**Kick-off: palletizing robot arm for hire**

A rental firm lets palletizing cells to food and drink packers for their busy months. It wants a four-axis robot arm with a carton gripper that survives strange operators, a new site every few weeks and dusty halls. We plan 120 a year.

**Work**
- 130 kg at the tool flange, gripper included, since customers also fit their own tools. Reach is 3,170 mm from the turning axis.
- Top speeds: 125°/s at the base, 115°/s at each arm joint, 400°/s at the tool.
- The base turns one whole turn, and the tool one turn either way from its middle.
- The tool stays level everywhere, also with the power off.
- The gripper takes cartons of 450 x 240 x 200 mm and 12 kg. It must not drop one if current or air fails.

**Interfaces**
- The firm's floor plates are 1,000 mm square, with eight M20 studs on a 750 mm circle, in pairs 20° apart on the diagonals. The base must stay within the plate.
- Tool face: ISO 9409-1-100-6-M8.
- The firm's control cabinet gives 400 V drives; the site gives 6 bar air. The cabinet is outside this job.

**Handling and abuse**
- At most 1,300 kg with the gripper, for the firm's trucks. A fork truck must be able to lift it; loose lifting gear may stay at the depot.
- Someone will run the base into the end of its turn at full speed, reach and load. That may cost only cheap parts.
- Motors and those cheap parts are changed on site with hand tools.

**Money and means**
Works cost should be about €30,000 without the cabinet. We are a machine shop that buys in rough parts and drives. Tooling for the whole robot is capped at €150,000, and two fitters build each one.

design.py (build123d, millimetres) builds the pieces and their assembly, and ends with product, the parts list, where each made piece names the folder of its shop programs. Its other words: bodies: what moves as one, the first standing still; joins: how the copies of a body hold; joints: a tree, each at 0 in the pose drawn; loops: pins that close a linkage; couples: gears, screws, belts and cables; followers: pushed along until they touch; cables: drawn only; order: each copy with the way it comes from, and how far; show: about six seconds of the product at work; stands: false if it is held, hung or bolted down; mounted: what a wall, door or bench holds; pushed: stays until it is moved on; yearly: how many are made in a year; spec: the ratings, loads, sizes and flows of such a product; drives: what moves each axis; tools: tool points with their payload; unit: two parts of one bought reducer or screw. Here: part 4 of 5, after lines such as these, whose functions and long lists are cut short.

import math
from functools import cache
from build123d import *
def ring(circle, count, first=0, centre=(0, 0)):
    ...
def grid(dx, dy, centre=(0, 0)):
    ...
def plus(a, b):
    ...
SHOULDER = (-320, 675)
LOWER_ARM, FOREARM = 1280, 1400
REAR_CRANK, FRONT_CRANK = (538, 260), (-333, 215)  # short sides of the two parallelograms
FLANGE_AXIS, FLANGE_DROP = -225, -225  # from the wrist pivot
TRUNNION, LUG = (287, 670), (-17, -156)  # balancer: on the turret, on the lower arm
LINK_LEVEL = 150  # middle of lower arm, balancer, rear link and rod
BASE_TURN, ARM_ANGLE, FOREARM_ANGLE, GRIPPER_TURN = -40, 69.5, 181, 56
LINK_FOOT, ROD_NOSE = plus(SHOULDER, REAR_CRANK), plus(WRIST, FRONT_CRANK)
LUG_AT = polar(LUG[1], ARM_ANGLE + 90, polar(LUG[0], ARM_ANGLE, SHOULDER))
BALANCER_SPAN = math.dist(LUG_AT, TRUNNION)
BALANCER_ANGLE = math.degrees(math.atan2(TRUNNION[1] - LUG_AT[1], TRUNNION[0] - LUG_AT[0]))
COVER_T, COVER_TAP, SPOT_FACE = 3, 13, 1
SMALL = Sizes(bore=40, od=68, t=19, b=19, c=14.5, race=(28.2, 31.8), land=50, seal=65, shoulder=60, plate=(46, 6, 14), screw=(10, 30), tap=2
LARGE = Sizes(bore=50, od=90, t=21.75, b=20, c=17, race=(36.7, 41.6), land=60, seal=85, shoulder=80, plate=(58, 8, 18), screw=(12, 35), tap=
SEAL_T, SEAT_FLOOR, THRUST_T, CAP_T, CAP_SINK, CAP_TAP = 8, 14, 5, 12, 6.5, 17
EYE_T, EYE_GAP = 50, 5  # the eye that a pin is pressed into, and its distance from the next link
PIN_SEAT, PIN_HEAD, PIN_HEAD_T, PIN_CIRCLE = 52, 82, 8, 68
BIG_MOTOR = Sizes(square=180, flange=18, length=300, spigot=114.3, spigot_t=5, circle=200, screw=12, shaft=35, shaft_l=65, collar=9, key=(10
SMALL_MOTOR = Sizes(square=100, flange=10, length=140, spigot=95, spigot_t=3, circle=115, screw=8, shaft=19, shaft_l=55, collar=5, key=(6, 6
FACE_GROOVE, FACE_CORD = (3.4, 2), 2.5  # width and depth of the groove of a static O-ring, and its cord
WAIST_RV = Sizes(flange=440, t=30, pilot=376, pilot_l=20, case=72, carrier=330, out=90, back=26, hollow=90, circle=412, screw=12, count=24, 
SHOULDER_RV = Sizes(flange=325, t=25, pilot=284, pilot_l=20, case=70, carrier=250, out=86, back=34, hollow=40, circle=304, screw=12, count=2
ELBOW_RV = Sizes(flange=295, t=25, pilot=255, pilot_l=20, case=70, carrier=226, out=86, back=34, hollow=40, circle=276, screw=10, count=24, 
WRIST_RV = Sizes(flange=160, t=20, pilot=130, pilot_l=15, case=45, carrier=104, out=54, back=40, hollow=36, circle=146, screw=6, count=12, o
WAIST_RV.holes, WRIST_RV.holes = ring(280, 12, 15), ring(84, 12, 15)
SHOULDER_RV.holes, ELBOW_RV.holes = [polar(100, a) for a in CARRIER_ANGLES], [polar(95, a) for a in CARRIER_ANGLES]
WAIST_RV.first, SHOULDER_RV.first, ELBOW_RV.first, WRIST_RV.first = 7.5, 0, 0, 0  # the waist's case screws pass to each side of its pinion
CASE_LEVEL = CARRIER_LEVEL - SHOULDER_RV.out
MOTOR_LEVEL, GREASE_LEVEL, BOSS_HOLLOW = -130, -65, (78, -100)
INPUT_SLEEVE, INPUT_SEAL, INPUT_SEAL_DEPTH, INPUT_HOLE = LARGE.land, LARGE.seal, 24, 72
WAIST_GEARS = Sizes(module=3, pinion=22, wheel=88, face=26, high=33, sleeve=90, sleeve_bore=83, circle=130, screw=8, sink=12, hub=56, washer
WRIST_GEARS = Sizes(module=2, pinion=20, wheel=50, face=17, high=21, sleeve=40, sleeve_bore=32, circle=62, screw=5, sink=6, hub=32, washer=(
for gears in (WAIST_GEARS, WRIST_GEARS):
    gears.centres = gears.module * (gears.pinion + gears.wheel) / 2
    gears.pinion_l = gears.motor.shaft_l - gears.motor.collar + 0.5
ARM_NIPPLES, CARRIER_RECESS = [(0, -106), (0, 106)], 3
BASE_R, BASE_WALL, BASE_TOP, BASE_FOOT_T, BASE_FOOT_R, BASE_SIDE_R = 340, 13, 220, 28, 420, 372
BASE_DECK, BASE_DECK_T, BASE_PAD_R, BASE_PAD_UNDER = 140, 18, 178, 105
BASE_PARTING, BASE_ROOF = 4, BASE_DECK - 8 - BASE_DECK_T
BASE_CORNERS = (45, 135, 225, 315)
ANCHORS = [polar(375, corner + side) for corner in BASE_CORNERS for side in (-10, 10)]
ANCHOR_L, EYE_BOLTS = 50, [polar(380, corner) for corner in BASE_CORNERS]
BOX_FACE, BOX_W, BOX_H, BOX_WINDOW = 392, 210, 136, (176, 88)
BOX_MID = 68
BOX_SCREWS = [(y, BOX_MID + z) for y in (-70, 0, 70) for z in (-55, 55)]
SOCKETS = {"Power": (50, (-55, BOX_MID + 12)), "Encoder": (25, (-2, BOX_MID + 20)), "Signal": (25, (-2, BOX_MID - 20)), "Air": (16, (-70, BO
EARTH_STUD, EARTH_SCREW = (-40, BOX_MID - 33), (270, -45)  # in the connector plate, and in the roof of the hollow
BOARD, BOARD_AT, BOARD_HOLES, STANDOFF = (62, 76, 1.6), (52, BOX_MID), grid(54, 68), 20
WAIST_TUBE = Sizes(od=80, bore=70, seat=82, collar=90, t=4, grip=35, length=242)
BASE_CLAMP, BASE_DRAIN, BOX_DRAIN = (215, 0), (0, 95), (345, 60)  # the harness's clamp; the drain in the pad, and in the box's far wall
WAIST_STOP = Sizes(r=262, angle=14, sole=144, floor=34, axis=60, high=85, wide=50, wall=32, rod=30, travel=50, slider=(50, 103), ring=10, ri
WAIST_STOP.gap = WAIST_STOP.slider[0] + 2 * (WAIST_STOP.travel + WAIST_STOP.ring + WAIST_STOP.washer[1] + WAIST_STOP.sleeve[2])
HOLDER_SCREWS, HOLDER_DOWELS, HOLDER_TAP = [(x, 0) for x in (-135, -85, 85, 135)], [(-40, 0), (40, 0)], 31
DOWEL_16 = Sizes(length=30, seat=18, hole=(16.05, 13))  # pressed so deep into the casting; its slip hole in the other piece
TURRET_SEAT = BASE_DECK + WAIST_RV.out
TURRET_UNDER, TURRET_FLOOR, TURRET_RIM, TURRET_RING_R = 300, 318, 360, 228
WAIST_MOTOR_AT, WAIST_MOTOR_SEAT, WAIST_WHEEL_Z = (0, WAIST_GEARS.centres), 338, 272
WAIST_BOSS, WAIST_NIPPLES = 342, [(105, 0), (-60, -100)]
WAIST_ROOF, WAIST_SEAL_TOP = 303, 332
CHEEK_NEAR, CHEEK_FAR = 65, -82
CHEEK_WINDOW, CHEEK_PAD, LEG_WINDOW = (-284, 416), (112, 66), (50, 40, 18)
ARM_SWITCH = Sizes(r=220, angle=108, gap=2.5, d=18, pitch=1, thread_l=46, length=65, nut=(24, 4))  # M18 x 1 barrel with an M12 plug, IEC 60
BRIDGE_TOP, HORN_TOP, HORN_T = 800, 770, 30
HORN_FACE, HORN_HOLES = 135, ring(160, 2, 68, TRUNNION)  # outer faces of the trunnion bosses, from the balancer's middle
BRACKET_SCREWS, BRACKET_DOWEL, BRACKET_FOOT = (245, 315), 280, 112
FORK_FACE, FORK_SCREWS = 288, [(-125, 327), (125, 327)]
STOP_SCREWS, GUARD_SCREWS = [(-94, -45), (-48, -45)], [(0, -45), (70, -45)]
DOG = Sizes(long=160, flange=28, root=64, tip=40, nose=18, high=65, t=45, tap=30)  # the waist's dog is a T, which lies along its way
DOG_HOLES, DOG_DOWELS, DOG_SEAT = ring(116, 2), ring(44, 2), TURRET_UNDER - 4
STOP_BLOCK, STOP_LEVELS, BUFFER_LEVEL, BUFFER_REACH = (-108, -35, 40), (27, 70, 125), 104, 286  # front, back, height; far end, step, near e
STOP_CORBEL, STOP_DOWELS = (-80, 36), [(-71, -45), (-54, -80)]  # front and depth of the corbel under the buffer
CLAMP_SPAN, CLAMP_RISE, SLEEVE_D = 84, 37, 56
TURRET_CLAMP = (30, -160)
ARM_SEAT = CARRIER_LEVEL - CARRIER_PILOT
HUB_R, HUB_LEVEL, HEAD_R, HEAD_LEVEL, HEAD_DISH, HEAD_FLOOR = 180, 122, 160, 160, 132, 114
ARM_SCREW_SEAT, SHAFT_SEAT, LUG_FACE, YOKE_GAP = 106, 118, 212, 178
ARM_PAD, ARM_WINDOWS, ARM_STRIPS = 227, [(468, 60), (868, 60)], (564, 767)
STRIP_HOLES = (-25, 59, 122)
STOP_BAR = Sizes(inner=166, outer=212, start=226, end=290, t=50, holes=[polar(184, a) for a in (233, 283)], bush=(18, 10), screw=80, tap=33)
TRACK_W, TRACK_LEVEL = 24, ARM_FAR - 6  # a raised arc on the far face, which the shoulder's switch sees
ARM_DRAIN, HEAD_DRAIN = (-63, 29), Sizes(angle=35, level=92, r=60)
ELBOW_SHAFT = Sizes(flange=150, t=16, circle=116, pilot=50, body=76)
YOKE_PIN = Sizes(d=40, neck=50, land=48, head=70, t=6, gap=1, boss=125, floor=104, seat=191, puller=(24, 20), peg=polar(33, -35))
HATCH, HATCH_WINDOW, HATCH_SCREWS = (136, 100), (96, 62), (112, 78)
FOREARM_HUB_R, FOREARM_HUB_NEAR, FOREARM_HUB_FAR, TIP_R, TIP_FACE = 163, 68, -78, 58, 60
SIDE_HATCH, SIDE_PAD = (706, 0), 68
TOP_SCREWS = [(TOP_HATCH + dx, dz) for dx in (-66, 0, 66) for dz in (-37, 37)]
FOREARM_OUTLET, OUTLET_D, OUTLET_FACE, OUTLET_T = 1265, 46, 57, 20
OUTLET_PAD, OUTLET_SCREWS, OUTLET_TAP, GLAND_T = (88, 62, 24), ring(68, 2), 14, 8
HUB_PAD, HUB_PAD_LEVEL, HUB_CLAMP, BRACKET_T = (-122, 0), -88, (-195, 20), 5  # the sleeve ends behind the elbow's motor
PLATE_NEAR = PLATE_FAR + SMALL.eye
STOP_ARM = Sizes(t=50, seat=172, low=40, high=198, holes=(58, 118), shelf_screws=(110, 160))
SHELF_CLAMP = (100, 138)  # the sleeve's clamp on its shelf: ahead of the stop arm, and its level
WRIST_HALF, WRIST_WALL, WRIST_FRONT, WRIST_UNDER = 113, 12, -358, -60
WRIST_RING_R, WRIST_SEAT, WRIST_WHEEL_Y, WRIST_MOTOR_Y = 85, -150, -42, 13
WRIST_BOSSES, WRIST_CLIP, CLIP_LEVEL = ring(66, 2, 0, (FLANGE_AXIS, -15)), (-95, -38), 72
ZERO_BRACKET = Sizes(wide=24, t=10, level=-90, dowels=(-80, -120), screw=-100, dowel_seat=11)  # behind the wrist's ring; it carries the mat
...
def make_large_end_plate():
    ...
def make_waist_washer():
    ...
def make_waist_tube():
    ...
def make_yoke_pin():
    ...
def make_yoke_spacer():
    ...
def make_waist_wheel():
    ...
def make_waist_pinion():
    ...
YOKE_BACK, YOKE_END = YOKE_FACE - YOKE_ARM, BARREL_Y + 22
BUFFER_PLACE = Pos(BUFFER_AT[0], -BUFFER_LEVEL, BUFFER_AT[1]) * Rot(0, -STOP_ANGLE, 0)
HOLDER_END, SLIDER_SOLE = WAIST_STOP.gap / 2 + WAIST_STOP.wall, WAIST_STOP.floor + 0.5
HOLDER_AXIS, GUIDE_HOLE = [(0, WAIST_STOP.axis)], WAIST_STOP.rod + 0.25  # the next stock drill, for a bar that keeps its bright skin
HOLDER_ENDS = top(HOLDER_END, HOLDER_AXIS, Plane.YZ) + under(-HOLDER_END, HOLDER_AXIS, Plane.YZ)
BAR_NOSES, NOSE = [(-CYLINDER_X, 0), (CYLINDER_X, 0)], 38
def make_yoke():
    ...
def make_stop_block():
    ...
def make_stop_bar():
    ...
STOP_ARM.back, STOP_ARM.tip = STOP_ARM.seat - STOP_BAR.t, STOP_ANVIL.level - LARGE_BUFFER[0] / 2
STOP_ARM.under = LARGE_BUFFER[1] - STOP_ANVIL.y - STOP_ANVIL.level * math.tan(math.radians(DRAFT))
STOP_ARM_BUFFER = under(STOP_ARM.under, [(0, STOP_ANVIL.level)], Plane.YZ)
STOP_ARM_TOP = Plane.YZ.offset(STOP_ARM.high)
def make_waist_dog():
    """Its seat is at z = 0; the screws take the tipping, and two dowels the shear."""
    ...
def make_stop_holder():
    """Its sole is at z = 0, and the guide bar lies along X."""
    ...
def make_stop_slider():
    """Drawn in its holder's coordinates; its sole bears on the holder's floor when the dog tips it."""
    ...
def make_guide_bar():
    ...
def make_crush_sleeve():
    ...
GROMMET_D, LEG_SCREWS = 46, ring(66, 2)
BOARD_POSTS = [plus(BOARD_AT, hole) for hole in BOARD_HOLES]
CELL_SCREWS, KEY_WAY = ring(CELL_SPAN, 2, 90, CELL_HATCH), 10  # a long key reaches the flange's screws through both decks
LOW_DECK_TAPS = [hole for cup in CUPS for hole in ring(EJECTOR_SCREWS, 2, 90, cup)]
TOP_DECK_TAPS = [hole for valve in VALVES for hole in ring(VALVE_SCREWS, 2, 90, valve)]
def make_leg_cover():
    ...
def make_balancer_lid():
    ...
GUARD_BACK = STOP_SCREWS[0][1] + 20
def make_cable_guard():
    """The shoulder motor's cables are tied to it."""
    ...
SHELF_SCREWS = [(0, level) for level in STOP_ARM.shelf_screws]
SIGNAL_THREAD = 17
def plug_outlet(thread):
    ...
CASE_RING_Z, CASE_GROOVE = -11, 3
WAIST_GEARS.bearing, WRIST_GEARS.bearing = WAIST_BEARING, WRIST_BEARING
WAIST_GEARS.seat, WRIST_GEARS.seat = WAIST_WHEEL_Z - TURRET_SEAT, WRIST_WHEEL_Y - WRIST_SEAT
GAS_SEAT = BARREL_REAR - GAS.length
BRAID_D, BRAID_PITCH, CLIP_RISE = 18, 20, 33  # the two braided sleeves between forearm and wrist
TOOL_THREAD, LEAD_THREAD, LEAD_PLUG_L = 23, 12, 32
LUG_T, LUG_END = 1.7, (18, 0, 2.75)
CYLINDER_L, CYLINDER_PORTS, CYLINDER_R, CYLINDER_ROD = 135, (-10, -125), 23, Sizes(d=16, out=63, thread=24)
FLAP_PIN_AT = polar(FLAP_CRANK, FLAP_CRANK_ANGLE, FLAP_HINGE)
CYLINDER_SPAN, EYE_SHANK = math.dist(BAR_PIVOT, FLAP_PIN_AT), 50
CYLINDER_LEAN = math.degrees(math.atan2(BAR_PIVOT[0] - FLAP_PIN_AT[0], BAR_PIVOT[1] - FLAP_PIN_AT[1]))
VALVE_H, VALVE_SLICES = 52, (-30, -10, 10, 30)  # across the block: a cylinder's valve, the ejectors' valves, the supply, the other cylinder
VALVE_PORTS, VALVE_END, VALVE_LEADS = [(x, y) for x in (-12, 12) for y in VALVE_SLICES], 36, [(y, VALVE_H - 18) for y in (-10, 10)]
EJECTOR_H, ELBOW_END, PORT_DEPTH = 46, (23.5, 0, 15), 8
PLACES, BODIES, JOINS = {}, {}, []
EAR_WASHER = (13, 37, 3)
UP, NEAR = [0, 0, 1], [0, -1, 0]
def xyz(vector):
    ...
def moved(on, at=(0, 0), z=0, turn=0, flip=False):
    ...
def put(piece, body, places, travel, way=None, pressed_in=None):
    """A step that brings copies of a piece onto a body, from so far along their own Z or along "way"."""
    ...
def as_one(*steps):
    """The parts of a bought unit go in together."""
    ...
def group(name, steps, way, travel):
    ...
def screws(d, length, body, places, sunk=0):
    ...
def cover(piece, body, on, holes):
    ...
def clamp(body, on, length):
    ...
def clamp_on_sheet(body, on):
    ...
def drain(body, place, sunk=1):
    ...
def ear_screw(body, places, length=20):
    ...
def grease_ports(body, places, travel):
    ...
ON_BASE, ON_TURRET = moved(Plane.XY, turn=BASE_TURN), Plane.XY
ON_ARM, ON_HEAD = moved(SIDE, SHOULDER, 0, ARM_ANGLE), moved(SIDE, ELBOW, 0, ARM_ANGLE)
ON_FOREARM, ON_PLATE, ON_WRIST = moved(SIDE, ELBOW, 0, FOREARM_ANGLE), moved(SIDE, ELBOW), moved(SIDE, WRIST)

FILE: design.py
ON_BRACKET, ON_LINK = moved(SIDE, LINK_FOOT, LINK_LEVEL), moved(SIDE, LINK_FOOT, LINK_LEVEL, ARM_ANGLE)
ON_ROD = moved(SIDE, ROD_NOSE, LINK_LEVEL, FOREARM_ANGLE - 180)
ON_BALANCER, ON_YOKE = moved(SIDE, TRUNNION, LINK_LEVEL, BALANCER_ANGLE), moved(SIDE, LUG_AT, LINK_LEVEL, BALANCER_ANGLE)
ON_DECK = Plane(ON_WRIST.location * DECK.location)
ON_GRIPPER = moved(ON_DECK, z=FLANGE_DROP, turn=GRIPPER_TURN)
ON_UNION = ON_DECK.offset(FLANGE_DROP + TOOL_FLANGE.pilot_depth + WRIST_TUBE.length)
ON_BOX = Plane(ON_BASE.location * BOX_PLANE.offset(BOX_FACE).location)
ON_BRIDGE = Plane.XY.offset(BRIDGE_TOP)
ON_ARM_SWITCH = moved(SIDE, SWITCH_AT, TRACK_LEVEL - ARM_SWITCH.gap, flip=True)
ON_SWITCH_PLUG = ON_ARM_SWITCH.offset(ARM_SWITCH.length - 7.5)
ON_STOP = Plane(ON_BASE.location * STOP_SEAT.location)
MOTORS = {"waist": moved(ON_TURRET, WAIST_MOTOR_AT, WAIST_MOTOR_SEAT, flip=True), "shoulder": moved(SIDE, SHOULDER, MOTOR_LEVEL),
          "elbow": moved(ON_FOREARM, z=MOTOR_LEVEL, turn=180), "wrist": moved(ON_DECK, WRIST_MOTOR_AT, WRIST_MOTOR_Y, flip=True)}
PLUG_TURNS = {"waist": -90, "shoulder": 0, "elbow": 0, "wrist": 0}
MOTOR_SCREWS = {"waist": 35, "shoulder": 35, "elbow": 45, "wrist": 30}  # over two diameters of thread in aluminium


# ---------------------------------------------------------------- pivots
def size_of(pivot):
    return "Small" if pivot is SMALL else "Large"


def taper_bearing(pivot, on, outer, inner, travel):
    """outer, inner: the body and the copy that take each ring."""
    size = size_of(pivot)
    return as_one(put(f"{size} bearing cup", outer[0], on, travel, pressed_in=outer[1]), put(f"{size} bearing cone", inner[0], on, travel, pressed_in=inner[1]))


def shim(pivot, face, body):
    return put(f"{size_of(pivot)} shim", body, face.offset(-pivot.spigot), 30)


def close(pivot, face, body, piece=None):
    size = size_of(pivot)
    return [*group(f"cap {len(JOINS)}", [put(piece or f"{size} cap", body, face, 20), put(f"{size} cap ring", body, top(O_RING_Z, on=face), -20)], face.z_dir, 40),
            screws(6, 20, body, top(CAP_T - CAP_SINK, cap_holes(pivot), face))]


def overhung_pivot(pivot, face, outer, inner):
    """Two bearings back to back, drawn up by a nut; "face" is the cap's seat."""
    size, far = size_of(pivot), face.offset(-pivot.eye)
    _, sleeve, nut_seat = overhung_levels(pivot)
    return [put(f"{size} pivot seal", outer[0], far, 80, pressed_in=outer[1]),
            taper_bearing(pivot, moved(far, z=sleeve, flip=True), outer, inner, -80),
            put(f"{size} sleeve", outer[0], far.offset(sleeve), 60),
            taper_bearing(pivot, far.offset(sleeve + pivot.sleeve), outer, inner, 50),
            put(f"{size} thrust ring", outer[0], face.offset(-pivot.spigot - THRUST_T), 40), shim(pivot, face, outer[0]),
            put(f"{size} slotted nut", inner[0], far.offset(nut_seat), 30),
            *close(pivot, face, outer[0])]


def fork_ear(pivot, face, outer, inner, screw=None, piece=None):
    """One bearing, whose cone an end plate draws on, set by the shim under its cap."""
    size, plate = size_of(pivot), face.offset(pivot.b - pivot.t - pivot.spigot)
    return [put(f"{size} ear seal", outer[0], face.offset(-pivot.ear), 70, pressed_in=outer[1]), taper_bearing(pivot, moved(face, z=-pivot.spigot, flip=True), outer, inner, -60),
            put(f"{size} end plate", inner[0], plate, 30), screws(*(screw or pivot.screw), inner[0], plate.offset(pivot.plate[1])), shim(pivot, face, outer[0]), *close(pivot, face, outer[0], piece)]


def forked_pivot(pivot, on, half, outer, body, names):
    """The shaft goes in by hand from the near side, and its spacer from the far side."""
    faces, inner = both_faces(on, half), (body, f"{names[0]}-1")
    return [put(names[0], body, on, 2 * half + 20), put(names[1], body, faces[1].offset(pivot.half - half), 80), *[step for face in faces[::-1] for step in fork_ear(pivot, face, outer, inner)]]


def both_faces(on, half):
    return on.offset(half), moved(on, z=-half, flip=True)


def link_pin(body, link, on):
    return [put("Link pin", body, on, -130, pressed_in=link), screws(6, 20, body, under(-PIN_HEAD_T, pin_holes((0, 0)), on))]


# ---------------------------------------------------------------- drives
def plug_planes(axis):
    """Power and encoder plug of a motor."""
    motor, on = SMALL_MOTOR if axis == "wrist" else BIG_MOTOR, MOTORS[axis]
    return [moved(on, at, -depth - 1.5, PLUG_TURNS[axis], True) for at, depth in (((motor.socket[0], 0), motor.length), ((0, 0), motor.length + motor.encoder[1]))]


def servo(axis, body, rotor_turn=0):
    """A motor with its pinion or input gear, screwed down and plugged in."""
    size, motor = ("Small", SMALL_MOTOR) if axis == "wrist" else ("Large", BIG_MOTOR)
    on, rotor, shaft = MOTORS[axis], f"{axis} rotor", moved(MOTORS[axis], turn=rotor_turn)
    steps = [as_one(*[put(f"{size} motor {part}", body, on, 1) for part in ("case", "brake", "encoder")], *[put(f"{size} motor {part}", rotor, shaft, 1) for part in ("rotor", "key")]),
             put(f"{size} motor ring", body, top(motor.ring_z, on=on), 80)]
    gears = {"waist": WAIST_GEARS, "wrist": WRIST_GEARS}.get(axis)
    if gears:
        end = motor.collar + gears.pinion_l
        steps += [put(f"{axis.title()} pinion", rotor, shaft.offset(motor.collar), 70), put(f"{axis.title()} washer", rotor, shaft.offset(end), 10),
                  screws(motor.end_screw, 25 if motor is BIG_MOTOR else 16, rotor, shaft.offset(end + gears.washer[1]))]
    else:
        steps += [put(f"{axis.title()} input gear", rotor, shaft, 70), screws(motor.end_screw, 40, rotor, shaft.offset(motor.shaft_l + 20))]
    power, encoder = plug_planes(axis)
    return [*group(f"{axis} motor", steps, -on.z_dir, 300),
            screws(motor.screw, MOTOR_SCREWS[axis], body, under(-motor.flange, motor_holes(motor), on)),
            put(f"{size} power plug", body, power, 60), put("Encoder plug", body, encoder, 30)]


def carrier_seal(axis, rv, body, on):
    return put(f"{axis} carrier ring", body, top(rv.out - FACE_GROOVE[1] / 2, on=on), 20)


def case_seal(axis, body, on):
    return put(f"{axis} case ring", body, top(CASE_RING_Z, on=on), -70)


def arm_reducer(axis, rv, case_body, case_on, carrier_on, casting, length):
    """Its case goes on the cheek or the forearm; its carrier will take the lower arm."""
    case_on, carrier_on = case_on.offset(CASE_LEVEL), carrier_on.offset(CASE_LEVEL)
    unit = [as_one(put(f"{axis} reducer case", case_body, case_on, 10), put(f"{axis} reducer carrier", "lower arm", carrier_on, 10)), case_seal(axis, case_body, case_on)]
    return [*group(f"{axis.lower()} reducer", unit, case_on.z_dir, 160),
            screws(rv.screw, length, case_body, top(rv.t, case_holes(rv), case_on), 40), carrier_seal(axis, rv, "lower arm", carrier_on),
            put("Large pivot seal", case_body, moved(case_on, z=MOTOR_LEVEL - CASE_LEVEL + INPUT_SEAL_DEPTH - SEAL_T), -40, pressed_in=casting)]


def hollow_reducer(axis, gears, case_body, case_on, carrier_body, carrier_on):
    """With the wheel on its centre gear, and the bearing that steadies it."""
    body, wheel_on = f"{axis.lower()} gear", moved(case_on, z=-gears.seat, flip=True)
    bearing = wheel_on.offset(gears.high)
    return [as_one(put(f"{axis} reducer case", case_body, case_on, 10), put(f"{axis} reducer carrier", carrier_body, carrier_on, 10), put(f"{axis} centre gear", body, case_on, 10)),
            case_seal(axis, case_body, case_on), put(f"{axis} wheel", body, wheel_on, 70), screws(gears.screw, 25 if gears is WAIST_GEARS else 20, body, top(gears.face - gears.sink, ring(gears.circle, 6), wheel_on)),
            as_one(put(f"{axis} bearing outer ring", case_body, bearing, 20), put(f"{axis} bearing inner ring", body, bearing, 20, pressed_in=f"{axis} centre gear-1"))]


# ---------------------------------------------------------------- links, from the base out
def stop_dowels(body, casting, points, on):
    return put("Stop dowel", body, top(-DOWEL_16.seat, points, on), 30, pressed_in=casting)


def waist_stop_steps():
    stop, across = WAIST_STOP, Plane(ON_STOP.location * Plane.YZ.location)
    stack = (("Crush sleeve", 0), ("Buffer washer", stop.sleeve[2]), ("Ring buffer", stop.sleeve[2] + stop.washer[1]))  # from each wall inward
    JOINS.extend([f"Ring buffer-{k}", "Guide bar-1", "press"] for k in (1, 2))  # stretched on, they keep washers and sleeves at the walls
    return [stop_dowels("base", "Base-1", HOLDER_DOWELS, ON_STOP), put("Stop holder", "base", ON_STOP, 100), screws(16, 45, "base", top(stop.grip, HOLDER_SCREWS, ON_STOP), 70),
            put("Stop slider", "waist stop", ON_STOP, 80),
            *[put(piece, "base", top(at - stop.gap / 2, HOLDER_AXIS, across) + under(stop.gap / 2 - at, HOLDER_AXIS, across), 80, UP) for piece, at in stack],
            put("Guide bar", "base", top(-HOLDER_END, HOLDER_AXIS, across), -2 * HOLDER_END - 20), *ear_screw("base", [ON_STOP.location * end for end in HOLDER_ENDS], stop.tie + EAR_WASHER[2])]


def base_steps():
    """Base and turret are joined in a stand that turns over, and only then set on the anchors."""
    tube = ON_BASE.offset(BASE_PAD_UNDER)
    bench = [put("Base", "base", ON_BASE, 10), put("Waist tube", "base", tube, -360, pressed_in="Base-1"),
             put("Tube liner", "base", moved(tube, z=-WAIST_TUBE.t, flip=True), 40, pressed_in="Waist tube-1"),
             put("Earth lug", "base", ON_EARTH_LUGS[0], 20), put("Button screw", "base", ON_EARTH_LUGS[0].offset(LUG_T), 25), *clamp("base", ON_BASE_CLAMP, 16),
             *[put("Drain elbow", "base", on, 20) for on in ON_DRAINS], drain("base", ON_BASE.location * BOX_WALL[0], 3),
             put("Eye bolt", "base", [moved(ON_BASE, at, BASE_FOOT_T, corner).location for at, corner in zip(EYE_BOLTS, BASE_CORNERS)], 40), *waist_stop_steps(),
             *group("turret", turret_bench(), UP, 250), screws(16, 60, "base", under(BASE_PAD_UNDER, WAIST_RV.holes, ON_BASE), 60),
             put("Tube liner", "base", tube.offset(WAIST_TUBE.length), 40, pressed_in="Waist tube-1")]
    anchors = [put(piece, "base", top(z, pair, ON_BASE), 60) for pair in zip(ANCHORS[::2], ANCHORS[1::2]) for piece, z in (("Anchor stud", ANCHOR_L), ("Anchor nut", BASE_FOOT_T))]
    return group("base", bench, UP, 100) + anchors


def turret_bench():
    case_on, carrier_on = moved(ON_TURRET, z=TURRET_SEAT, flip=True), moved(ON_BASE, z=TURRET_SEAT, flip=True)
    return [put("Turret", "turret", ON_TURRET, 10), put("Waist seal", "turret", under(WAIST_SEAL_TOP), 120, pressed_in="Turret-1"),
            *group("waist reducer", hollow_reducer("Waist", WAIST_GEARS, "turret", case_on, "base", carrier_on), case_on.z_dir, 120),
            screws(12, 50, "turret", top(WAIST_RV.t, case_holes(WAIST_RV), case_on), 50), carrier_seal("Waist", WAIST_RV, "base", carrier_on),
            stop_dowels("turret", "Turret-1", DOG_DOWELS, DOG_PLANE), put("Waist dog", "turret", DOG_PLANE, 80), screws(16, 55, "turret", top(DOG.flange, DOG_HOLES, DOG_PLANE)),
            *grease_ports("turret", top(TURRET_FLOOR, WAIST_NIPPLES), 50), *grease_ports("turret", under(CHEEK_FAR, [plus(SHOULDER, p) for p in ARM_NIPPLES], SIDE), 20)]

def turret_steps():
    return [*servo("waist", "turret"), *arm_reducer("Shoulder", SHOULDER_RV, "turret", moved(SIDE, SHOULDER), ON_ARM, "Turret-1", 45), *servo("shoulder", "turret"),
            *cover("Leg cover", "turret", moved(SIDE, CHEEK_WINDOW, CHEEK_NEAR + 4), LEG_SCREWS), *clamp("turret", moved(ON_TURRET, TURRET_CLAMP, TURRET_RIM), 16),
            *cover("Cable guard", "turret", ON_BRIDGE, GUARD_SCREWS), stop_dowels("turret", "Turret-1", STOP_DOWELS, ON_BRIDGE),
            put("Stop block", "turret", ON_BRIDGE, 40), screws(12, 60, "turret", top(STOP_BLOCK[2], STOP_SCREWS, ON_BRIDGE)),
            put("Buffer", "turret", [ON_BRIDGE.location * BUFFER_PLACE], 25), put("Buffer", "turret", FRONT_BUFFERS, 25)]


def lower_arm_steps():
    bar = ON_HEAD.offset(ARM_SEAT - STOP_BAR.t)
    return [put("Lower arm", "lower arm", ON_ARM, 300), screws(16, 50, "lower arm", top(ARM_SCREW_SEAT, SHOULDER_RV.holes, ON_ARM), 110),
            drain("lower arm", top(HUB_LEVEL, [ARM_DRAIN], ON_ARM)[0]), drain("lower arm", ON_ARM.location * HEAD_DRAIN.mouth),
            put("Shear bush", "lower arm", top(STOP_BAR.t - STOP_BAR.bush[1], STOP_BAR.holes, bar), -30, pressed_in="Lower arm-1"),
            put("Stop bar", "lower arm", bar, -50), screws(12, STOP_BAR.screw, "lower arm", under(0, STOP_BAR.holes, bar))]


def shoulder_switch_steps():
    """It is screwed in from the far side against a feeler gauge on the track, and locked by its nut."""
    return [put("Shoulder limit switch", "turret", ON_ARM_SWITCH, 100), put("Switch nut", "turret", SWITCH_SEAT, 70), put("Lead plug", "turret", ON_SWITCH_PLUG, 40)]


def balancer_steps():
    """The springs go in empty, and are charged last."""
    across = Plane(ON_BALANCER.location * Plane.YZ.location)
    springs, pin = under(GAS_SEAT, BARRELS, across), moved(ON_ARM, LUG, LUG_FACE)
    bearing = as_one(put("Yoke bearing outer ring", "yoke", ON_YOKE, 60, pressed_in="Yoke-1"), put("Yoke bearing inner ring", "lower arm", ON_YOKE, 60))
    eye = [put("Yoke", "yoke", ON_YOKE, 10), bearing, put("Yoke circlip", "yoke", ON_YOKE.offset(YOKE_BEARING[2] / 2), 30), put("Yoke spacer", "lower arm", ON_YOKE.offset(YOKE_PIN.boss - LINK_LEVEL), -30)]
    bench = [put("Balancer housing", "balancer", ON_BALANCER, 10), *[as_one(put("Gas spring tube", "balancer", [place], -680), put("Gas spring rod", "yoke", [place], -680)) for place in springs],
             put("Balancer lid", "balancer", across.offset(BARREL_REAR), 30), screws(10, 30, "balancer", top(BARREL_REAR + LID_T, LID_SCREWS, across)),
             put("Sight plug", "balancer", top(BARREL_R + 5, BARREL_SIGHTS, ON_BALANCER), 30), *group("yoke", eye, -ON_YOKE.x_dir, 80),
             put("Yoke nut", "yoke", under(YOKE_BACK + YOKE_SPOT[1] - BALANCER_SPAN, BARRELS, across), 40)]
    steps = [*group("balancer", bench, ON_BALANCER.x_dir, 900), put("Yoke pin", "lower arm", pin, 150, pressed_in="Yoke bearing inner ring-1"),
             screws(12, 110, "lower arm", pin.offset(YOKE_PIN.seat - LUG_FACE), 30), put("Pivot screw", "lower arm", top(0, [YOKE_PIN.peg], pin), 30)]
    JOINS.append(["Yoke circlip-1", "Yoke-1", "snap"])
    for face in both_faces(moved(SIDE, TRUNNION, LINK_LEVEL), HORN_FACE):
        trunnion = put("Trunnion", "balancer", face.offset(BARREL_FACE - HORN_FACE), 110)
        steps += [trunnion, *fork_ear(LARGE, face, ("turret", "Turret-1"), ("balancer", trunnion["put"][0]), (12, 110), "Trunnion cap"), put("Grease nipple", "turret", face.offset(CAP_T), 20)]
    return steps


def forearm_steps():
    hatch, strip, roof = moved(ON_FOREARM, SIDE_HATCH, -SIDE_PAD, 90, True), ON_FOREARM.offset(HUB_PAD_LEVEL - BRACKET_T), Plane(ON_FOREARM.location * TOP_FACE.location)
    bench = [put("Forearm", "forearm", ON_FOREARM, 10), *arm_reducer("Elbow", ELBOW_RV, "forearm", ON_FOREARM, ON_HEAD, "Forearm-1", 50),
             *[put("Large buffer", "forearm", [ON_FOREARM.location * place], 25) for place in ELBOW_BUFFERS],
             put("Outlet gland", "forearm", ON_OUTLET, 40), screws(6, 20, "forearm", top(GLAND_T, OUTLET_SCREWS, ON_OUTLET)),
             *grease_ports("forearm", under(FOREARM_HUB_FAR, ARM_NIPPLES, ON_FOREARM), 20),
             *cover("Hatch cover", "forearm", moved(ON_FOREARM, SIDE_HATCH, SIDE_PAD, 90), grid(*HATCH_SCREWS)),
             *cover("Harness cover", "forearm", hatch, grid(*HATCH_SCREWS)), put("Grommet", "forearm", hatch, 20),
             put("Top cover", "forearm", roof, 30), screws(6, 16, "forearm", top(BRACKET_T, TOP_SCREWS, roof)),
             *group("hub clamp", [put("Hub strip", "forearm", strip, 10), *clamp_on_sheet("forearm", ON_HUB_CLAMP)], -strip.z_dir, 60), screws(6, 16, "forearm", under(0, clamp_holes(HUB_PAD), strip))]
    shaft = ON_HEAD.offset(SHAFT_SEAT)
    return [*group("forearm", bench, -ON_FOREARM.z_dir, 200), screws(16, 50, "lower arm", top(ARM_SCREW_SEAT, ELBOW_RV.holes, ON_HEAD), 50), *servo("elbow", "forearm"),
            put("Elbow shaft", "lower arm", shaft, 70), screws(10, 35, "lower arm", top(ELBOW_SHAFT.t, ring(ELBOW_SHAFT.circle, 6), shaft), 30)]


def wrist_steps():
    case_on, carrier_on = moved(ON_DECK, z=WRIST_SEAT, flip=True), moved(ON_DECK, z=WRIST_SEAT, turn=-GRIPPER_TURN, flip=True)
    zero = ON_WRIST.offset(ZERO_BRACKET.level - ZERO_BRACKET.t)
    bench = [put("Wrist housing", "wrist", ON_WRIST, 10), *link_pin("wrist", "Wrist housing-1", moved(ON_WRIST, FRONT_CRANK, WRIST_FACE - EYE_T)),
             put("Wrist seal", "wrist", under(WRIST_SEAL_TOP, on=ON_DECK), 160, pressed_in="Wrist housing-1"),
             *group("wrist reducer", hollow_reducer("Wrist", WRIST_GEARS, "wrist", case_on, "flange", carrier_on), case_on.z_dir, 160),
             screws(6, 35, "wrist", top(WRIST_RV.t, case_holes(WRIST_RV), case_on), 30), carrier_seal("Wrist", WRIST_RV, "flange", carrier_on),
             put("Tool flange", "flange", ON_GRIPPER, -30), screws(8, 25, "flange", under(FLANGE_SINK, FLANGE_SCREWS, ON_GRIPPER)),
             put("Wrist tube", "flange", ON_GRIPPER.offset(TOOL_FLANGE.pilot_depth), -240, pressed_in="Tool flange-1"),
             as_one(put("Union rotor", "flange", moved(ON_UNION, turn=GRIPPER_TURN), 200), put("Union stator", "wrist", ON_UNION, 200)), put("Pivot screw", "wrist", top(WRIST_DECK, [UNION.peg], ON_DECK), 200),
             put("Dowel 8x20", "wrist", under(ZERO_BRACKET.level + ZERO_BRACKET.dowel_seat, ZERO_DOWELS, ON_WRIST), 30, pressed_in="Wrist housing-1"),
             put("Zero bracket", "wrist", zero, -30), screws(8, 25, "wrist", under(0, ZERO_SCREW, zero)),
             drain("flange", ON_GRIPPER.location * FLANGE_DRAIN.mouth, 0.5), put("Pipe clip", "wrist", ON_CLIP, 40), screws(6, 50, "wrist", top(WRIST_HALF, [WRIST_CLIP], ON_WRIST)),
             put("Tool socket", "wrist", ON_TOOL_SOCKET, 40), *[put("Air elbow", "wrist", on, 20) for on in ON_TOOL_AIR], put("Limit switch", "wrist", ON_LIMIT_SWITCH, 70),
             *grease_ports("wrist", top(WRIST_DECK, WRIST_NIPPLES, ON_DECK), 200), *servo("wrist", "wrist", 180 / WRIST_GEARS.pinion)]
    return [*group("wrist", bench, -ON_WRIST.x_dir, 200), *forked_pivot(LARGE, ON_WRIST, WRIST_FACE, ("wrist", "Wrist housing-1"), "forearm", ("Wrist shaft", "Seal spacer"))]


def linkage_steps():
    sole = Plane(ON_BRACKET.location * SOLE.location)
    rod = [put("Upper rod", "rod", ON_ROD, 10), *link_pin("rod", "Upper rod-1", moved(ON_ROD, (FOREARM, 0), -EYE_T / 2))]
    link = [put("Rear link", "rear link", ON_LINK, 10), *link_pin("rear link", "Rear link-1", moved(ON_LINK, LINK_EYES[1], -EYE_T / 2))]
    bench = [put("Elbow plate", "elbow plate", ON_PLATE, 10), put("Shear bush", "elbow plate", top(STOP_ARM.seat - STOP_BAR.bush[1], STOP_ARM_HOLES, ON_STOP_ARM), -30, pressed_in="Elbow plate-1"),
             put("Stop arm", "elbow plate", ON_STOP_ARM, -50), screws(12, STOP_BAR.screw, "elbow plate", under(STOP_ARM.back, STOP_ARM_HOLES, ON_STOP_ARM), 30),
             put("Large buffer", "elbow plate", [ON_STOP_ARM.location * STOP_ARM_BUFFER[0]], 25),
             put("Sleeve shelf", "elbow plate", ON_SHELF, 20), screws(6, 20, "elbow plate", top(BRACKET_T, SHELF_SCREWS, ON_SHELF)), *clamp_on_sheet("elbow plate", ON_SHELF_CLAMP)]
    plate = ("elbow plate", "Elbow plate-1")
    return [put("Dowel 10x24", "turret", top(HORN_TOP - 14, bracket_holes([BRACKET_DOWEL])), 30, pressed_in="Turret-1"),
            put("Link bracket", "turret", ON_BRACKET, 150, UP), screws(12, 40, "turret", top(BRACKET_SEAT, bracket_holes(BRACKET_SCREWS), sole), 40),
            *group("rear link", link, ON_LINK.x_dir, 150), *forked_pivot(SMALL, ON_BRACKET, BRACKET_FACE, ("turret", "Link bracket-1"), "rear link", ("Link shaft", "Link spacer")),
            *ear_screw("turret", [ON_BRACKET.location * place for place in BRACKET_EARS]),
            *group("rod", rod, NEAR, 120), *overhung_pivot(SMALL, ON_ROD.offset(ROD_NEAR), ("rod", "Upper rod-1"), ("wrist", "Link pin-1")),
            *group("elbow plate", bench, NEAR, 260), *overhung_pivot(LARGE, ON_PLATE.offset(PLATE_NEAR), plate, ("lower arm", "Elbow shaft-1")),
            *overhung_pivot(SMALL, moved(ON_PLATE, FRONT_CRANK, PLATE_NEAR), plate, ("rod", "Link pin-2")),
            *overhung_pivot(SMALL, moved(ON_PLATE, REAR_CRANK, PLATE_NEAR), plate, ("rear link", "Link pin-3")), *ear_screw("elbow plate", [ON_PLATE.location * place for place in PLATE_EAR])]


def fork_bracket_steps(name, turn):
    """One is on each side of the turret, and both stay on, so that no truck lifts by one alone."""
    on, back, roof = moved(ON_TURRET, turn=turn), -FORK_FACE - FORK_T, FORK_Z[0] + POCKET[1]
    face = Plane(on.location * SIDE.offset(FORK_FACE).location)
    way = xyz(face.z_dir)
    plate = put("Fork plate", "turret", face, 10)
    pockets = put("Fork pocket", "turret", top(roof - POCKET[1] / 2, [(side * FORK_X, back - POCKET[0] / 2) for side in (-1, 1)], on), 50, way)
    gussets = put("Fork gusset", "turret", [on.location * Plane((side * FORK_X + GUSSET_T / 2, back, roof), (0, -1, 0), (-1, 0, 0)).location for side in (-1, 1)], 90, UP)
    for pocket, gusset in zip(pockets["put"], gussets["put"]):
        JOINS.extend([[pocket, *plate["put"], "weld"], [gusset, *plate["put"], "weld"], [gusset, pocket, "weld"]])
    return [*group(f"{name} fork bracket", [plate, pockets, gussets], way, 200), screws(20, 45, "turret", top(FORK_T, FORK_SCREWS, face))]


def fitting_steps():
    steps = [step for centre in ARM_WINDOWS for step in cover("Hatch cover", "lower arm", moved(ON_ARM, centre, ARM_PAD), grid(*HATCH_SCREWS))]
    for x, on in zip(ARM_STRIPS, ON_ARM_CLAMPS):
        steps += [*cover("Sleeve strip", "lower arm", moved(ON_ARM, (x, 0), ARM_PAD), [(0, STRIP_HOLES[-1])]), *clamp("lower arm", on, 20)]
    bench = [put("Connector plate", "base", ON_BOX, 10), put("Earth stud", "base", under(COVER_T, [EARTH_STUD], ON_BOX), -25, pressed_in="Connector plate-1")]
    for name, (thread, at) in SOCKETS.items():
        bench += [put(f"{name} socket", "base", top(COVER_T, [at], ON_BOX), 40), put(f"Socket nut M{thread}", "base", under(0, [at], ON_BOX), 40)]
    bench += [put("Earth nut", "base", under(0, [EARTH_STUD], ON_BOX), 25), put("Earth lug", "base", ON_EARTH_LUGS[1], 25), put("Lock nut", "base", ON_EARTH_LUGS[1].offset(LUG_T), 25),
              put("Standoff", "base", under(0, BOARD_POSTS, ON_BOX), 30), put("Encoder board", "base", ON_BOARD, 30), screws(3, 6, "base", top(BOARD[2], BOARD_HOLES, ON_BOARD))]
    return [*steps, *fork_bracket_steps("near", 0), *fork_bracket_steps("far", 180), *group("connectors", bench, ON_BOX.z_dir, 80), put("Button screw", "base", top(COVER_T, BOX_SCREWS, ON_BOX), 25),
            put("Battery cover", "base", ON_BOX.offset(COVER_T), 20), screws(3, 6, "base", top(2 * COVER_T, CELL_SCREWS, ON_BOX))]


ON_ARM_CLAMPS = [moved(ON_ARM, (x, STRIP_HOLES[0] + CLAMP_SPAN / 2), ARM_PAD + COVER_T) for x in ARM_STRIPS]
ON_STOP_ARM = Plane(ON_PLATE.location * ON_STOP_LINE.location)
ON_SHELF = Plane(ON_STOP_ARM.location * STOP_ARM_TOP.location)
ON_SHELF_CLAMP = moved(ON_SHELF, SHELF_CLAMP, BRACKET_T, -90)
ON_HUB_CLAMP = moved(ON_FOREARM, HUB_CLAMP, HUB_PAD_LEVEL - BRACKET_T, -90, True)
ON_BOARD = moved(ON_BOX, BOARD_AT, -STANDOFF, flip=True)
ON_EARTH_LUGS = [moved(ON_BASE, EARTH_SCREW, BASE_ROOF, flip=True), moved(ON_BOX, EARTH_STUD, -5.2, -50, True)]
ON_BASE_CLAMP = moved(ON_BASE, BASE_CLAMP, BASE_ROOF, flip=True)
ON_DRAINS = [moved(ON_BASE, BASE_DRAIN, BASE_PAD_UNDER, flip=True), moved(Plane(ON_BASE.location * SIDE.location), BOX_DRAIN, -BOX_WINDOW[0] / 2, 180)]
ON_OUTLET, ON_CLIP = Plane(ON_FOREARM.location * OUTLET.location), moved(ON_WRIST, WRIST_CLIP, CLIP_LEVEL, -140, True)
ON_TOOL_SOCKET, ON_LIMIT_SWITCH = (moved(ON_WRIST, at, -WRIST_HALF, flip=True) for at in (TOOL_SOCKET, LIMIT_SWITCH))
ON_TOOL_PLUG = moved(ON_TOOL_SOCKET, z=5.5, turn=-90)
ON_TOOL_AIR = [moved(ON_WRIST, TOOL_AIR, WRIST_WALL - WRIST_HALF, -20), moved(ON_WRIST, TOOL_AIR, -WRIST_HALF, -90, True)]  # inside and outside

# ---------------------------------------------------------------- gripper
GRIPPER_SIDES = {"left": ON_GRIPPER, "right": moved(ON_GRIPPER, turn=180)}
ON_BARS = {side: Plane(on.location * Pos(0, *BAR_PIVOT) * Rot(-CYLINDER_LEAN, 0, 0)) for side, on in GRIPPER_SIDES.items()}


def elbow_planes(side, nose):
    """The fittings in a cylinder's front and rear ports."""
    ports = Plane(ON_BARS[side].location * Pos(*nose, BAR_SECTION[1] / 2) * Rot(90, 0, 0))
    return [moved(ports, (0, -z), CYLINDER_R, 180 * (nose[0] > 0)) for z in CYLINDER_PORTS]


def lead_plane(valve, end, y):
    """A plug on one of a valve block's sockets."""
    return Plane(facing((valve[0] + end * (VALVE_END + 1.5), y), TOP_DECK + VALVE_LEADS[0][1], 90 - 90 * end, ON_GRIPPER))


def flap_steps(side):
    on, bar_on = GRIPPER_SIDES[side], ON_BARS[side]
    end, flap, bar, rods = Plane(on.location * Plane.YZ.location), f"{side} flap", f"{side} bar", f"{side} rods"
    cylinders, eyes = under(BAR_SECTION[1] / 2, BAR_NOSES, bar_on), under(-CYLINDER_SPAN, BAR_NOSES, bar_on)
    sheet, strip = (put(piece, flap, [on.location * Pos(0, *FLAP_HINGE) * Rot(FLAP_TILT, 0, 0)], -60) for piece in ("Flap", "Flap pad"))
    JOINS.append([*strip["put"], *sheet["put"], "glue"])
    bench = [put("Cylinder bar", bar, bar_on, 10)]
    for place, nose in zip(cylinders, BAR_NOSES):
        bench += [as_one(put("Cylinder", bar, [place], -70), put("Cylinder rod", rods, [place], -70)), put("Cylinder nut", bar, [place * Pos(0, 0, BAR_SECTION[1])], 50),
                  put("Flow control", bar, [p.location for p in elbow_planes(side, nose)], 20)]
    bench += [put("Rod nut", rods, [eye * Pos(0, 0, -EYE_SHANK - 6) for eye in eyes], 35), put("Rod eye", rods, eyes, 30), put("Flap rod", flap, moved(end, FLAP_PIN_AT, -FLAP_ROD_L / 2), 360),
              sheet, strip,
              put("Button screw", flap, top(FLAP_HALF, [FLAP_PIN_AT], end), 25), put("Button screw", flap, under(-FLAP_HALF, [FLAP_PIN_AT], end), 25)]
    steps = group(flap, bench, on.y_dir, 200)
    for look, sign in ((top, 1), (under, -1)):
        cheek = put("Gripper cheek", "flange", end.offset(sign * (DECK_L + CHEEK_T) / 2 - CHEEK_T / 2), 10)
        bushes = put("Pivot bush", "flange", (under if sign > 0 else top)(sign * DECK_L / 2, [BAR_PIVOT, FLAP_HINGE], end), 15, pressed_in=cheek["put"][0])
        steps += [*group(cheek["put"][0].lower(), [cheek, bushes], end.z_dir * sign, 40), screws(5, 20, "flange", look(sign * (DECK_L / 2 + CHEEK_T), CHEEK_SCREWS, end)),
                  put("Pivot screw", bar, look(sign * FLAP_HALF, [BAR_PIVOT], end), 35), put("Pivot screw", flap, look(sign * FLAP_HALF, [FLAP_HINGE], end), 35),
                  put("Lock nut", flap, (under if sign > 0 else top)(sign * (FLAP_HALF - FLAP_T), [FLAP_HINGE], end), 20)]
    return steps


def gripper_steps():
    on, deck_under = ON_GRIPPER, LOW_DECK - DECK_T
    ejectors = [moved(on, cup, LOW_DECK, 180 * (cup[0] > 0)).location for cup in CUPS]
    low = [put("Low deck", "flange", on.offset(deck_under), 10), put("Ejector ring", "flange", top(LOW_DECK + FACE_GROOVE[1] / 2, CUPS, on), 10),
           put("Ejector", "flange", ejectors, 30), screws(4, 12, "flange", top(LOW_DECK + 6, LOW_DECK_TAPS, on)),
           put("Carton sensor", "flange", top(LOW_DECK, [SENSOR_AT], on), 30), put("Cup fitting", "flange", top(deck_under, CUPS, on), -20), put("Suction cup", "flange", top(deck_under, CUPS, on), -30)]
    bench = [put("Gripper adapter", "flange", on, 10), put("Pillar", "flange", top(TOP_DECK, PILLARS, on), -20), screws(8, 20, "flange", top(-ADAPTER_SINK, PILLARS, on))]
    upper = [put("Top deck", "flange", on.offset(TOP_DECK - DECK_T), 10), put("Deck grommet", "flange", top(TOP_DECK - DECK_T, DECK_WAYS, on), 20),
             put("Valve block", "flange", top(TOP_DECK, VALVES, on), 30), screws(5, 16, "flange", top(TOP_DECK + 8, TOP_DECK_TAPS, on), 30),
             *[put("Lead plug", "flange", [lead_plane(valve, end, y).location for y, _ in VALVE_LEADS], 15) for valve in VALVES for end in (-1, 1)],
             put("Port plug", "flange", top(TOP_DECK + VALVE_H, [plus(VALVES[1], (12, 10))], on), 20, pressed_in="Valve block-2")]  # the port's collet holds it
    return [put("Dowel 8x20", "flange", top(-10, TOOL_DOWEL, on), -30, pressed_in="Tool flange-1"), *group("adapter", bench, -on.z_dir, 40), screws(8, 25, "flange", under(-ADAPTER_T, TOOL_HOLES, on)),
            *group("top deck", upper, -on.z_dir, 80), screws(8, 25, "flange", under(TOP_DECK - DECK_T, PILLARS, on)), *group("low deck", low, -on.z_dir, 80),
            put("Tool plug", "wrist", ON_TOOL_PLUG, 30), *flap_steps("left"), *flap_steps("right"), put("Carton", "flange", on.offset(deck_under - CUP_H), -40)]


# Screws are 12.9, with thread locker. In iron and steel: M6 15, M8 37, M10 74, M12 128 and M16 318 N m.
# In aluminium, where drives and caps have two diameters of thread or more: M6 10, M8 25, M10 60 and M12 90 N m. The yoke's nuts: 200 N m, against the rods' flats.
ORDER = base_steps() + turret_steps() + lower_arm_steps() + shoulder_switch_steps() + balancer_steps() + forearm_steps() + wrist_steps() + linkage_steps() + fitting_steps() + gripper_steps()

# ================================================================ cables and tubes
def station(body, on, at, heading):
    return body, on.from_local_coords(at), (on.from_local_coords(heading) - on.origin).normalized()


def stations(body, on, *points):
    return [station(body, on, at, heading) for at, heading in points]


def lane(way, offset):
    """A way, shifted aside to one cable's place in the bundle."""
    across, before, shifted = ON_BASE.y_dir, way[0][2], []
    for body, at, heading in way:
        across, before = across - (before + heading) * (across.dot(heading) / (1 + before.dot(heading))), heading
        shifted.append((body, at + across * offset[0] + heading.cross(across) * offset[1], heading))
    return shifted


def cable(d, way, finish="black rubber"):
    return {"d": d, "finish": finish, "through": [[body, xyz(at), xyz(heading)] for body, at, heading in way]}


def into_plug(axis, body, which):
    thread = (SMALL_MOTOR if axis == "wrist" else BIG_MOTOR).socket[1] if which == 0 else SIGNAL_THREAD
    return [station(body, plug_planes(axis)[which], plug_outlet(thread), (-1, 0, 0))]


X, Y, Z = (1, 0, 0), (0, 1, 0), (0, 0, 1)
BACK_X, BACK_Y, BACK_Z = (-1, 0, 0), (0, -1, 0), (0, 0, -1)
AIR_BLUE, EARTH_GREEN, SOCKET_END, CLAMP_MID = "#1f6fd0 plastic", "#7fb521 plastic", COVER_T - 22, (0, 0, CLAMP_RISE)

ENCODER_HEADERS, MAIN_HEADER = [(-17, y) for y in (-24, -8, 8, 24)], (12, -24)
TUBE_TOP = BASE_PAD_UNDER + WAIST_TUBE.length
CUFF = stations("base", ON_BASE_CLAMP, ((22, 0, CLAMP_RISE), BACK_X), ((-22, 0, CLAMP_RISE), BACK_X))
# From this clamp to those on the turret the harness has 850 or more to twist in; it is robot cable, made for 360 degrees a metre
THROUGH_WAIST = CUFF + stations("base", ON_BASE, ((70, 0, 36), BACK_X), ((0, 0, BASE_PAD_UNDER - 4), Z)) + stations("turret", ON_TURRET, ((0, 0, TUBE_TOP + 8), Z))
TO_SLEEVE = stations("turret", ON_TURRET, ((55, -8, 425), (1, -0.3, 0.1)), ((130, -95, 405), (0.1, -1, -0.1)))
SLEEVE = [*stations("turret", moved(ON_TURRET, TURRET_CLAMP, TURRET_RIM), ((35, 0, CLAMP_RISE), BACK_X), ((-20, 0, CLAMP_RISE), BACK_X)),
          *stations("turret", ON_TURRET, ((-161, -243, 405), (-0.64, -0.71, 0.3))),
          *stations("lower arm", ON_ARM, ((55, 22, 269), (0.96, 0.14, -0.24)), ((330, 8, 268), X)), *[station("lower arm", on, CLAMP_MID, X) for on in ON_ARM_CLAMPS],
          *stations("lower arm", ON_ARM, ((997, 63, 264), (0.79, 0.61, -0.04))),
          *stations("elbow plate", ON_PLATE, ((-354, -26, 304), (-0.43, 0.78, 0.45)), ((-333, 194, 342), (0.52, 0.81, -0.26))), station("elbow plate", ON_SHELF_CLAMP, CLAMP_MID, X),
          # Its slack for the forearm's swing bows out to the far side, over the elbow's motor
          *stations("elbow plate", ON_PLATE, ((-156, 399, -222), (0.77, 0.05, -0.64)), ((70, 338, -278), (0.82, -0.52, 0.23))),
          *stations("forearm", ON_HUB_CLAMP, ((-20, 0, CLAMP_RISE), X), ((35, 0, CLAMP_RISE), X))]
UNDER_HUB = stations("forearm", ON_FOREARM, ((-120, 135, -130), X), ((0, 135, -130), X), ((330, 70, -120), (1, -0.25, 0)))
TO_FOREARM = THROUGH_WAIST + TO_SLEEVE + SLEEVE + UNDER_HUB


def braid(side):
    """It is tied in the harness cover's grommet, lies still in the forearm, and hangs free from the outlet's gland to the wrist's clip."""
    aside = side * BRAID_PITCH / 2
    inside = stations("forearm", ON_FOREARM, ((560, aside, -140), X), ((625, aside, -140), X), ((SIDE_HATCH[0], aside, -SIDE_PAD), Z), ((780, aside, 0), X), ((1000, -8, aside), X), ((1195, -22, aside), X),
                      *[((FOREARM_OUTLET, OUTLET_FACE + end * GLAND_T, aside), Y) for end in (-1, 1)])
    # The loop is 425 long, so that it reaches round the forearm's tip at the foot of its range
    loop = stations("wrist", ON_WRIST, ((124, -166, 6 + aside), (-0.45, -0.9, 0.1)), ((38, -208, 20 + aside), (-1, 0.25, 0.15)), ((-33, -134, 33 + aside), (-0.42, 0.9, 0.1)))
    return inside + loop + stations("wrist", ON_CLIP, *[((x, 0, CLIP_RISE - aside), X) for x in (-10, 10)])


BRAIDS = {"motor": braid(1), "tool": braid(-1)}


def from_socket(name, aside=(0, 0), heading=BACK_Z):
    return [station("base", ON_BOX, (*plus(SOCKETS[name][1], aside), SOCKET_END), heading)]


def from_board(header):
    return [station("base", ON_BOARD, (*header, BOARD[2]), Z)]


def motor_cables():
    guard = GUARD_BACK + 9
    tails = {"waist": ("turret", THROUGH_WAIST, [stations("turret", ON_TURRET, ((135 + dx, 30, 560), (0.2, 0, 1)), ((77, guard + 14, BRIDGE_TOP + z), BACK_X), ((x, 45, 760), (0, 0.3, -1)))
                                                 for dx, x, z in ((0, 5, 20), (14, -20, 34))]),
             "shoulder": ("turret", THROUGH_WAIST, [stations("turret", ON_TURRET, ((110 + dx, 25, 560), (0.2, 0, 1)), ((70, guard, BRIDGE_TOP + z), BACK_X), ((-20, guard, BRIDGE_TOP + z), BACK_X),
                                                             ((-140 + dx, 200, 800), (-0.1, 1, -0.3)), ((-140 + dx, 400 - 3 * dx, 690), Y)) for dx, z in ((0, 20), (-14, 34))]),
             "elbow": ("forearm", THROUGH_WAIST + TO_SLEEVE + SLEEVE, [stations("forearm", ON_FOREARM, ((-190, 130 + y, -215), BACK_Z), ((-165, y / 2, z), BACK_Z)) for y, z in ((0, -400), (24, -440))]),
             "wrist": ("wrist", TO_FOREARM, [lane(BRAIDS["motor"], (aside, 0)) + stations("wrist", ON_DECK, ((x, y, z), (-0.1, 0.2, 1))) for aside, x, y, z in ((3, 84, -40, 80), (-5, 72, -50, 100))])}
    lanes = {"waist": ((-18, 9), (-9, -17)), "shoulder": ((15, 14), (4, -19)), "elbow": ((15, -6), (-12, -6)), "wrist": ((0, 10), (0, -8))}
    cables = []
    for (axis, (body, trunk, ends)), pins, header in zip(tails.items(), grid(16, 16), ENCODER_HEADERS):
        for which, (d, start) in enumerate(((10 if axis == "wrist" else 14, from_socket("Power", pins)), (6, from_board(header)))):
            cables.append(cable(d, start + lane(trunk, lanes[axis][which]) + ends[which] + into_plug(axis, body, which)))
    loop = stations("base", ON_BOX, ((28, BOX_MID + 21, -58), BACK_X))
    return cables + [cable(6, from_board(MAIN_HEADER) + loop + from_socket("Encoder", heading=Z))]


def shoulder_switch_lead():
    """It comes through the waist with the motors' cables, is tied to their guard, and runs on behind the cheek's rim."""
    guard, high = GUARD_BACK + 3, BRIDGE_TOP + 10
    way = stations("turret", ON_TURRET, ((84, 38, 560), (0.2, 0, 1)), ((50, guard, high), BACK_X), ((-20, guard, high), BACK_X), ((-200, 45, 838), (-1, 0.4, 0.2)), ((-345, 62, 872), (-1, 0, 0.25)))
    return cable(5, from_socket("Signal", (-6, 0)) + lane(THROUGH_WAIST, (-2, 21)) + way + [station("turret", ON_SWITCH_PLUG, (0, 0, LEAD_PLUG_L), BACK_Z)])


def earth_wires():
    base_lug, plate_lug = (station("base", on, LUG_END, BACK_X) for on in ON_EARTH_LUGS)
    bow = stations("base", ON_BOX, ((-26, BOX_MID + 1, -36), (0.48, -0.88, 0)), ((-17, BOX_MID - 10, -22), Z))
    return [cable(4, from_socket("Power", (0, 18)) + [base_lug], EARTH_GREEN), cable(4, from_socket("Power", (18, 0)) + bow + [plate_lug], EARTH_GREEN)]


def valve_port(valve, x, y, heading=Z):
    return station("flange", ON_GRIPPER, (valve[0] + x, y, TOP_DECK + VALVE_H), heading)


def tool_lines():
    """The robot's own lines end in the wrist's far wall; the limit switch is wired to the back of the socket there."""
    in_collet = [station("base", ON_BOX, (*SOCKETS["Air"][1], COVER_T - 4), BACK_Z)]
    socket = station("wrist", ON_TOOL_SOCKET, (0, 0, -22), Z)
    over_wall = stations("wrist", ON_WRIST, ((-85, 90, -150), Y), ((-95, 150, -105), Z), ((-140, 95, -55), BACK_Y))
    return [cable(8, in_collet + from_socket("Air") + lane(TO_FOREARM, (-4, 0)) + lane(BRAIDS["tool"], (-4, 0)) + stations("wrist", ON_WRIST, ((-135, 20, -25), (0, 0.4, -1))) + [station("wrist", ON_TOOL_AIR[0], ELBOW_END, BACK_X)], AIR_BLUE),
            cable(7, from_socket("Signal") + lane(TO_FOREARM, (4, 0)) + lane(BRAIDS["tool"], (4, 0)) + stations("wrist", ON_WRIST, ((-146, 45, -5), (-0.2, 0.6, -1))) + [socket]),
            cable(4, [station("wrist", ON_LIMIT_SWITCH, (0, 0, 14), Z), *over_wall, socket])]


def drain_hose():
    inner, outer = ON_DRAINS
    return cable(8, [station("base", inner, ELBOW_END, X), *stations("base", ON_BASE, ((110, 100, 68), X), ((230, 82, 60), X)), station("base", outer, ELBOW_END, BACK_X)], "clear")


def plugged(valve, end, y, heading=Z):
    return station("flange", lead_plane(valve, end, y), (0, 0, LEAD_PLUG_L), heading)


def gripper_cables():
    """Two jumpers lead from the wrist's far wall to the rotary union; below it the gripper's lead and tube run down the hollow axis, and turn with the flange."""
    on, coil, rotor = ON_GRIPPER, TOP_DECK + VALVE_LEADS[0][1], moved(ON_UNION, turn=GRIPPER_TURN)
    near, far = VALVES
    over_notch = [stations("wrist", ON_WRIST, ((x, y, level), (-0.2, 0, 1))) for x, y, level in ((-214, 135, -85), (-200, 152, -80))]
    down = [[station("flange", rotor, (*at, -UNION.thread_l), BACK_Z), station("flange", on, (*at, -ADAPTER_T), BACK_Z)] for at in (UNION.port, UNION.lead)]
    cables = [cable(8, [station("wrist", ON_TOOL_AIR[1], ELBOW_END, X), *over_notch[0], station("wrist", ON_UNION, (*UNION.port, UNION.high + PORT_DEPTH), BACK_Z)], AIR_BLUE),
              cable(7, [station("wrist", ON_TOOL_PLUG, plug_outlet(TOOL_THREAD), X), *over_notch[1], station("wrist", ON_UNION, (*UNION.lead, UNION.high), BACK_Z)]),
              cable(8, [*down[0], *stations("flange", on, ((-34, 8, -50), BACK_X), ((-74, 10, -48), BACK_X)), valve_port(near, 12, 10, BACK_Z)], AIR_BLUE),
              cable(7, [*down[1], plugged(far, -1, -10, BACK_Z)]),
              cable(8, [valve_port(near, -12, 10), *stations("flange", on, ((-100, 60, -50), (1, 0.6, 0)), ((0, 75, -50), X)), valve_port(far, -12, 10, BACK_Z)], AIR_BLUE),
              cable(5, [plugged(far, -1, 10), plugged(near, 1, 10, BACK_Z)]),
              cable(4, [plugged(near, 1, -10), *stations("flange", on, ((-8, -5, TOP_DECK), BACK_Z), ((0, 30, LOW_DECK + 62), Y), ((*SENSOR_AT, LOW_DECK + 40), BACK_Z))])]
    for valve in VALVES:
        out = math.copysign(1, valve[0])
        for side, sign in (("left", 1), ("right", -1)):
            front, rear = elbow_planes(side, (sign * out * CYLINDER_X, 0))
            cup = (140 * out, CUPS[2][1] * sign)
            to_ejector = stations("flange", on, ((146 * out, 50 * sign, TOP_DECK + VALVE_H + 40), (0, sign, 0)), ((140 * out, 96 * sign, TOP_DECK), BACK_Z), ((*cup, LOW_DECK + EJECTOR_H + PORT_DEPTH), BACK_Z))
            cables += [cable(8, [valve_port(valve, 12 * out * sign, -10), *to_ejector], AIR_BLUE),
                       cable(8, [valve_port(valve, -12 * out, 30 * sign), *stations("flange", on, ((70 * out, 150 * sign, -85), (-0.2 * out, sign, -0.7))), station(f"{side} bar", front, ELBOW_END, BACK_X)], AIR_BLUE),
                       cable(8, [valve_port(valve, 12 * out, 30 * sign), *stations("flange", on, ((75 * out, 170 * sign, -25), (-0.3 * out, sign, -0.1))), station(f"{side} bar", rear, ELBOW_END, BACK_X)], AIR_BLUE),
                       cable(4, [*stations("flange", on, ((155 * out, 92 * sign, LOW_DECK + EJECTOR_H), Z), ((146 * out, 105 * sign, TOP_DECK), Z), ((205 * out, 45 * sign, coil), (0.2 * out, -sign, 0))),
                                 plugged(valve, out, 10 * sign, BACK_Z)])]
    return cables


# ================================================================ product
def copies(piece, name):
    return [place * piece for place in PLACES[name]]


if __name__ == "__main__":
    assembly = Compound(children=[
        *copies(make_base(), "Base"),  # Base
        *copies(make_waist_tube(), "Waist tube"),  # Waist tube
        *copies(make_turret(), "Turret"),  # Turret
        *copies(make_waist_wheel(), "Waist wheel"),  # Waist wheel
        *copies(make_waist_dog(), "Waist dog"),  # Waist dog
        *copies(make_stop_holder(), "Stop holder"),  # Stop holder
        *copies(make_stop_slider(), "Stop slider"),  # Stop slider
        *copies(make_guide_bar(), "Guide bar"),  # Guide bar
        *copies(make_crush_sleeve(), "Crush sleeve"),  # Crush sleeve
        *copies(make_waist_pinion(), "Waist pinion"),  # Waist pinion
        *copies(make_waist_washer(), "Waist washer"),  # Waist washer
        *copies(make_leg_cover(), "Leg cover"),  # Leg cover
        *copies(make_cable_guard(), "Cable guard"),  # Cable guard
        *copies(make_stop_block(), "Stop block"),  # Stop block
        *copies(make_lower_arm(), "Lower arm"),  # Lower arm
        *copies(make_stop_bar(), "Stop bar"),  # Stop bar
        *copies(make_yoke(), "Yoke"),  # Yoke
        *copies(make_balancer_housing(), "Balancer housing"),  # Balancer housing
        *copies(make_balancer_lid(), "Balancer lid"),  # Balancer lid
        *copies(make_yoke_pin(), "Yoke pin"),  # Yoke pin
        *copies(make_yoke_spacer(), "Yoke spacer"),  # Yoke spacer
        *copies(make_trunnion(), "Trunnion"),  # Trunnion
        *copies(make_seal_spacer(), "Seal spacer"),  # Seal spacer
        *copies(make_link_spacer(), "Link spacer"),  # Link spacer
        *copies(make_small_end_plate(), "Small end plate"),  # Small end plate
        *copies(make_large_end_plate(), "Large end plate"),  # Large end plate
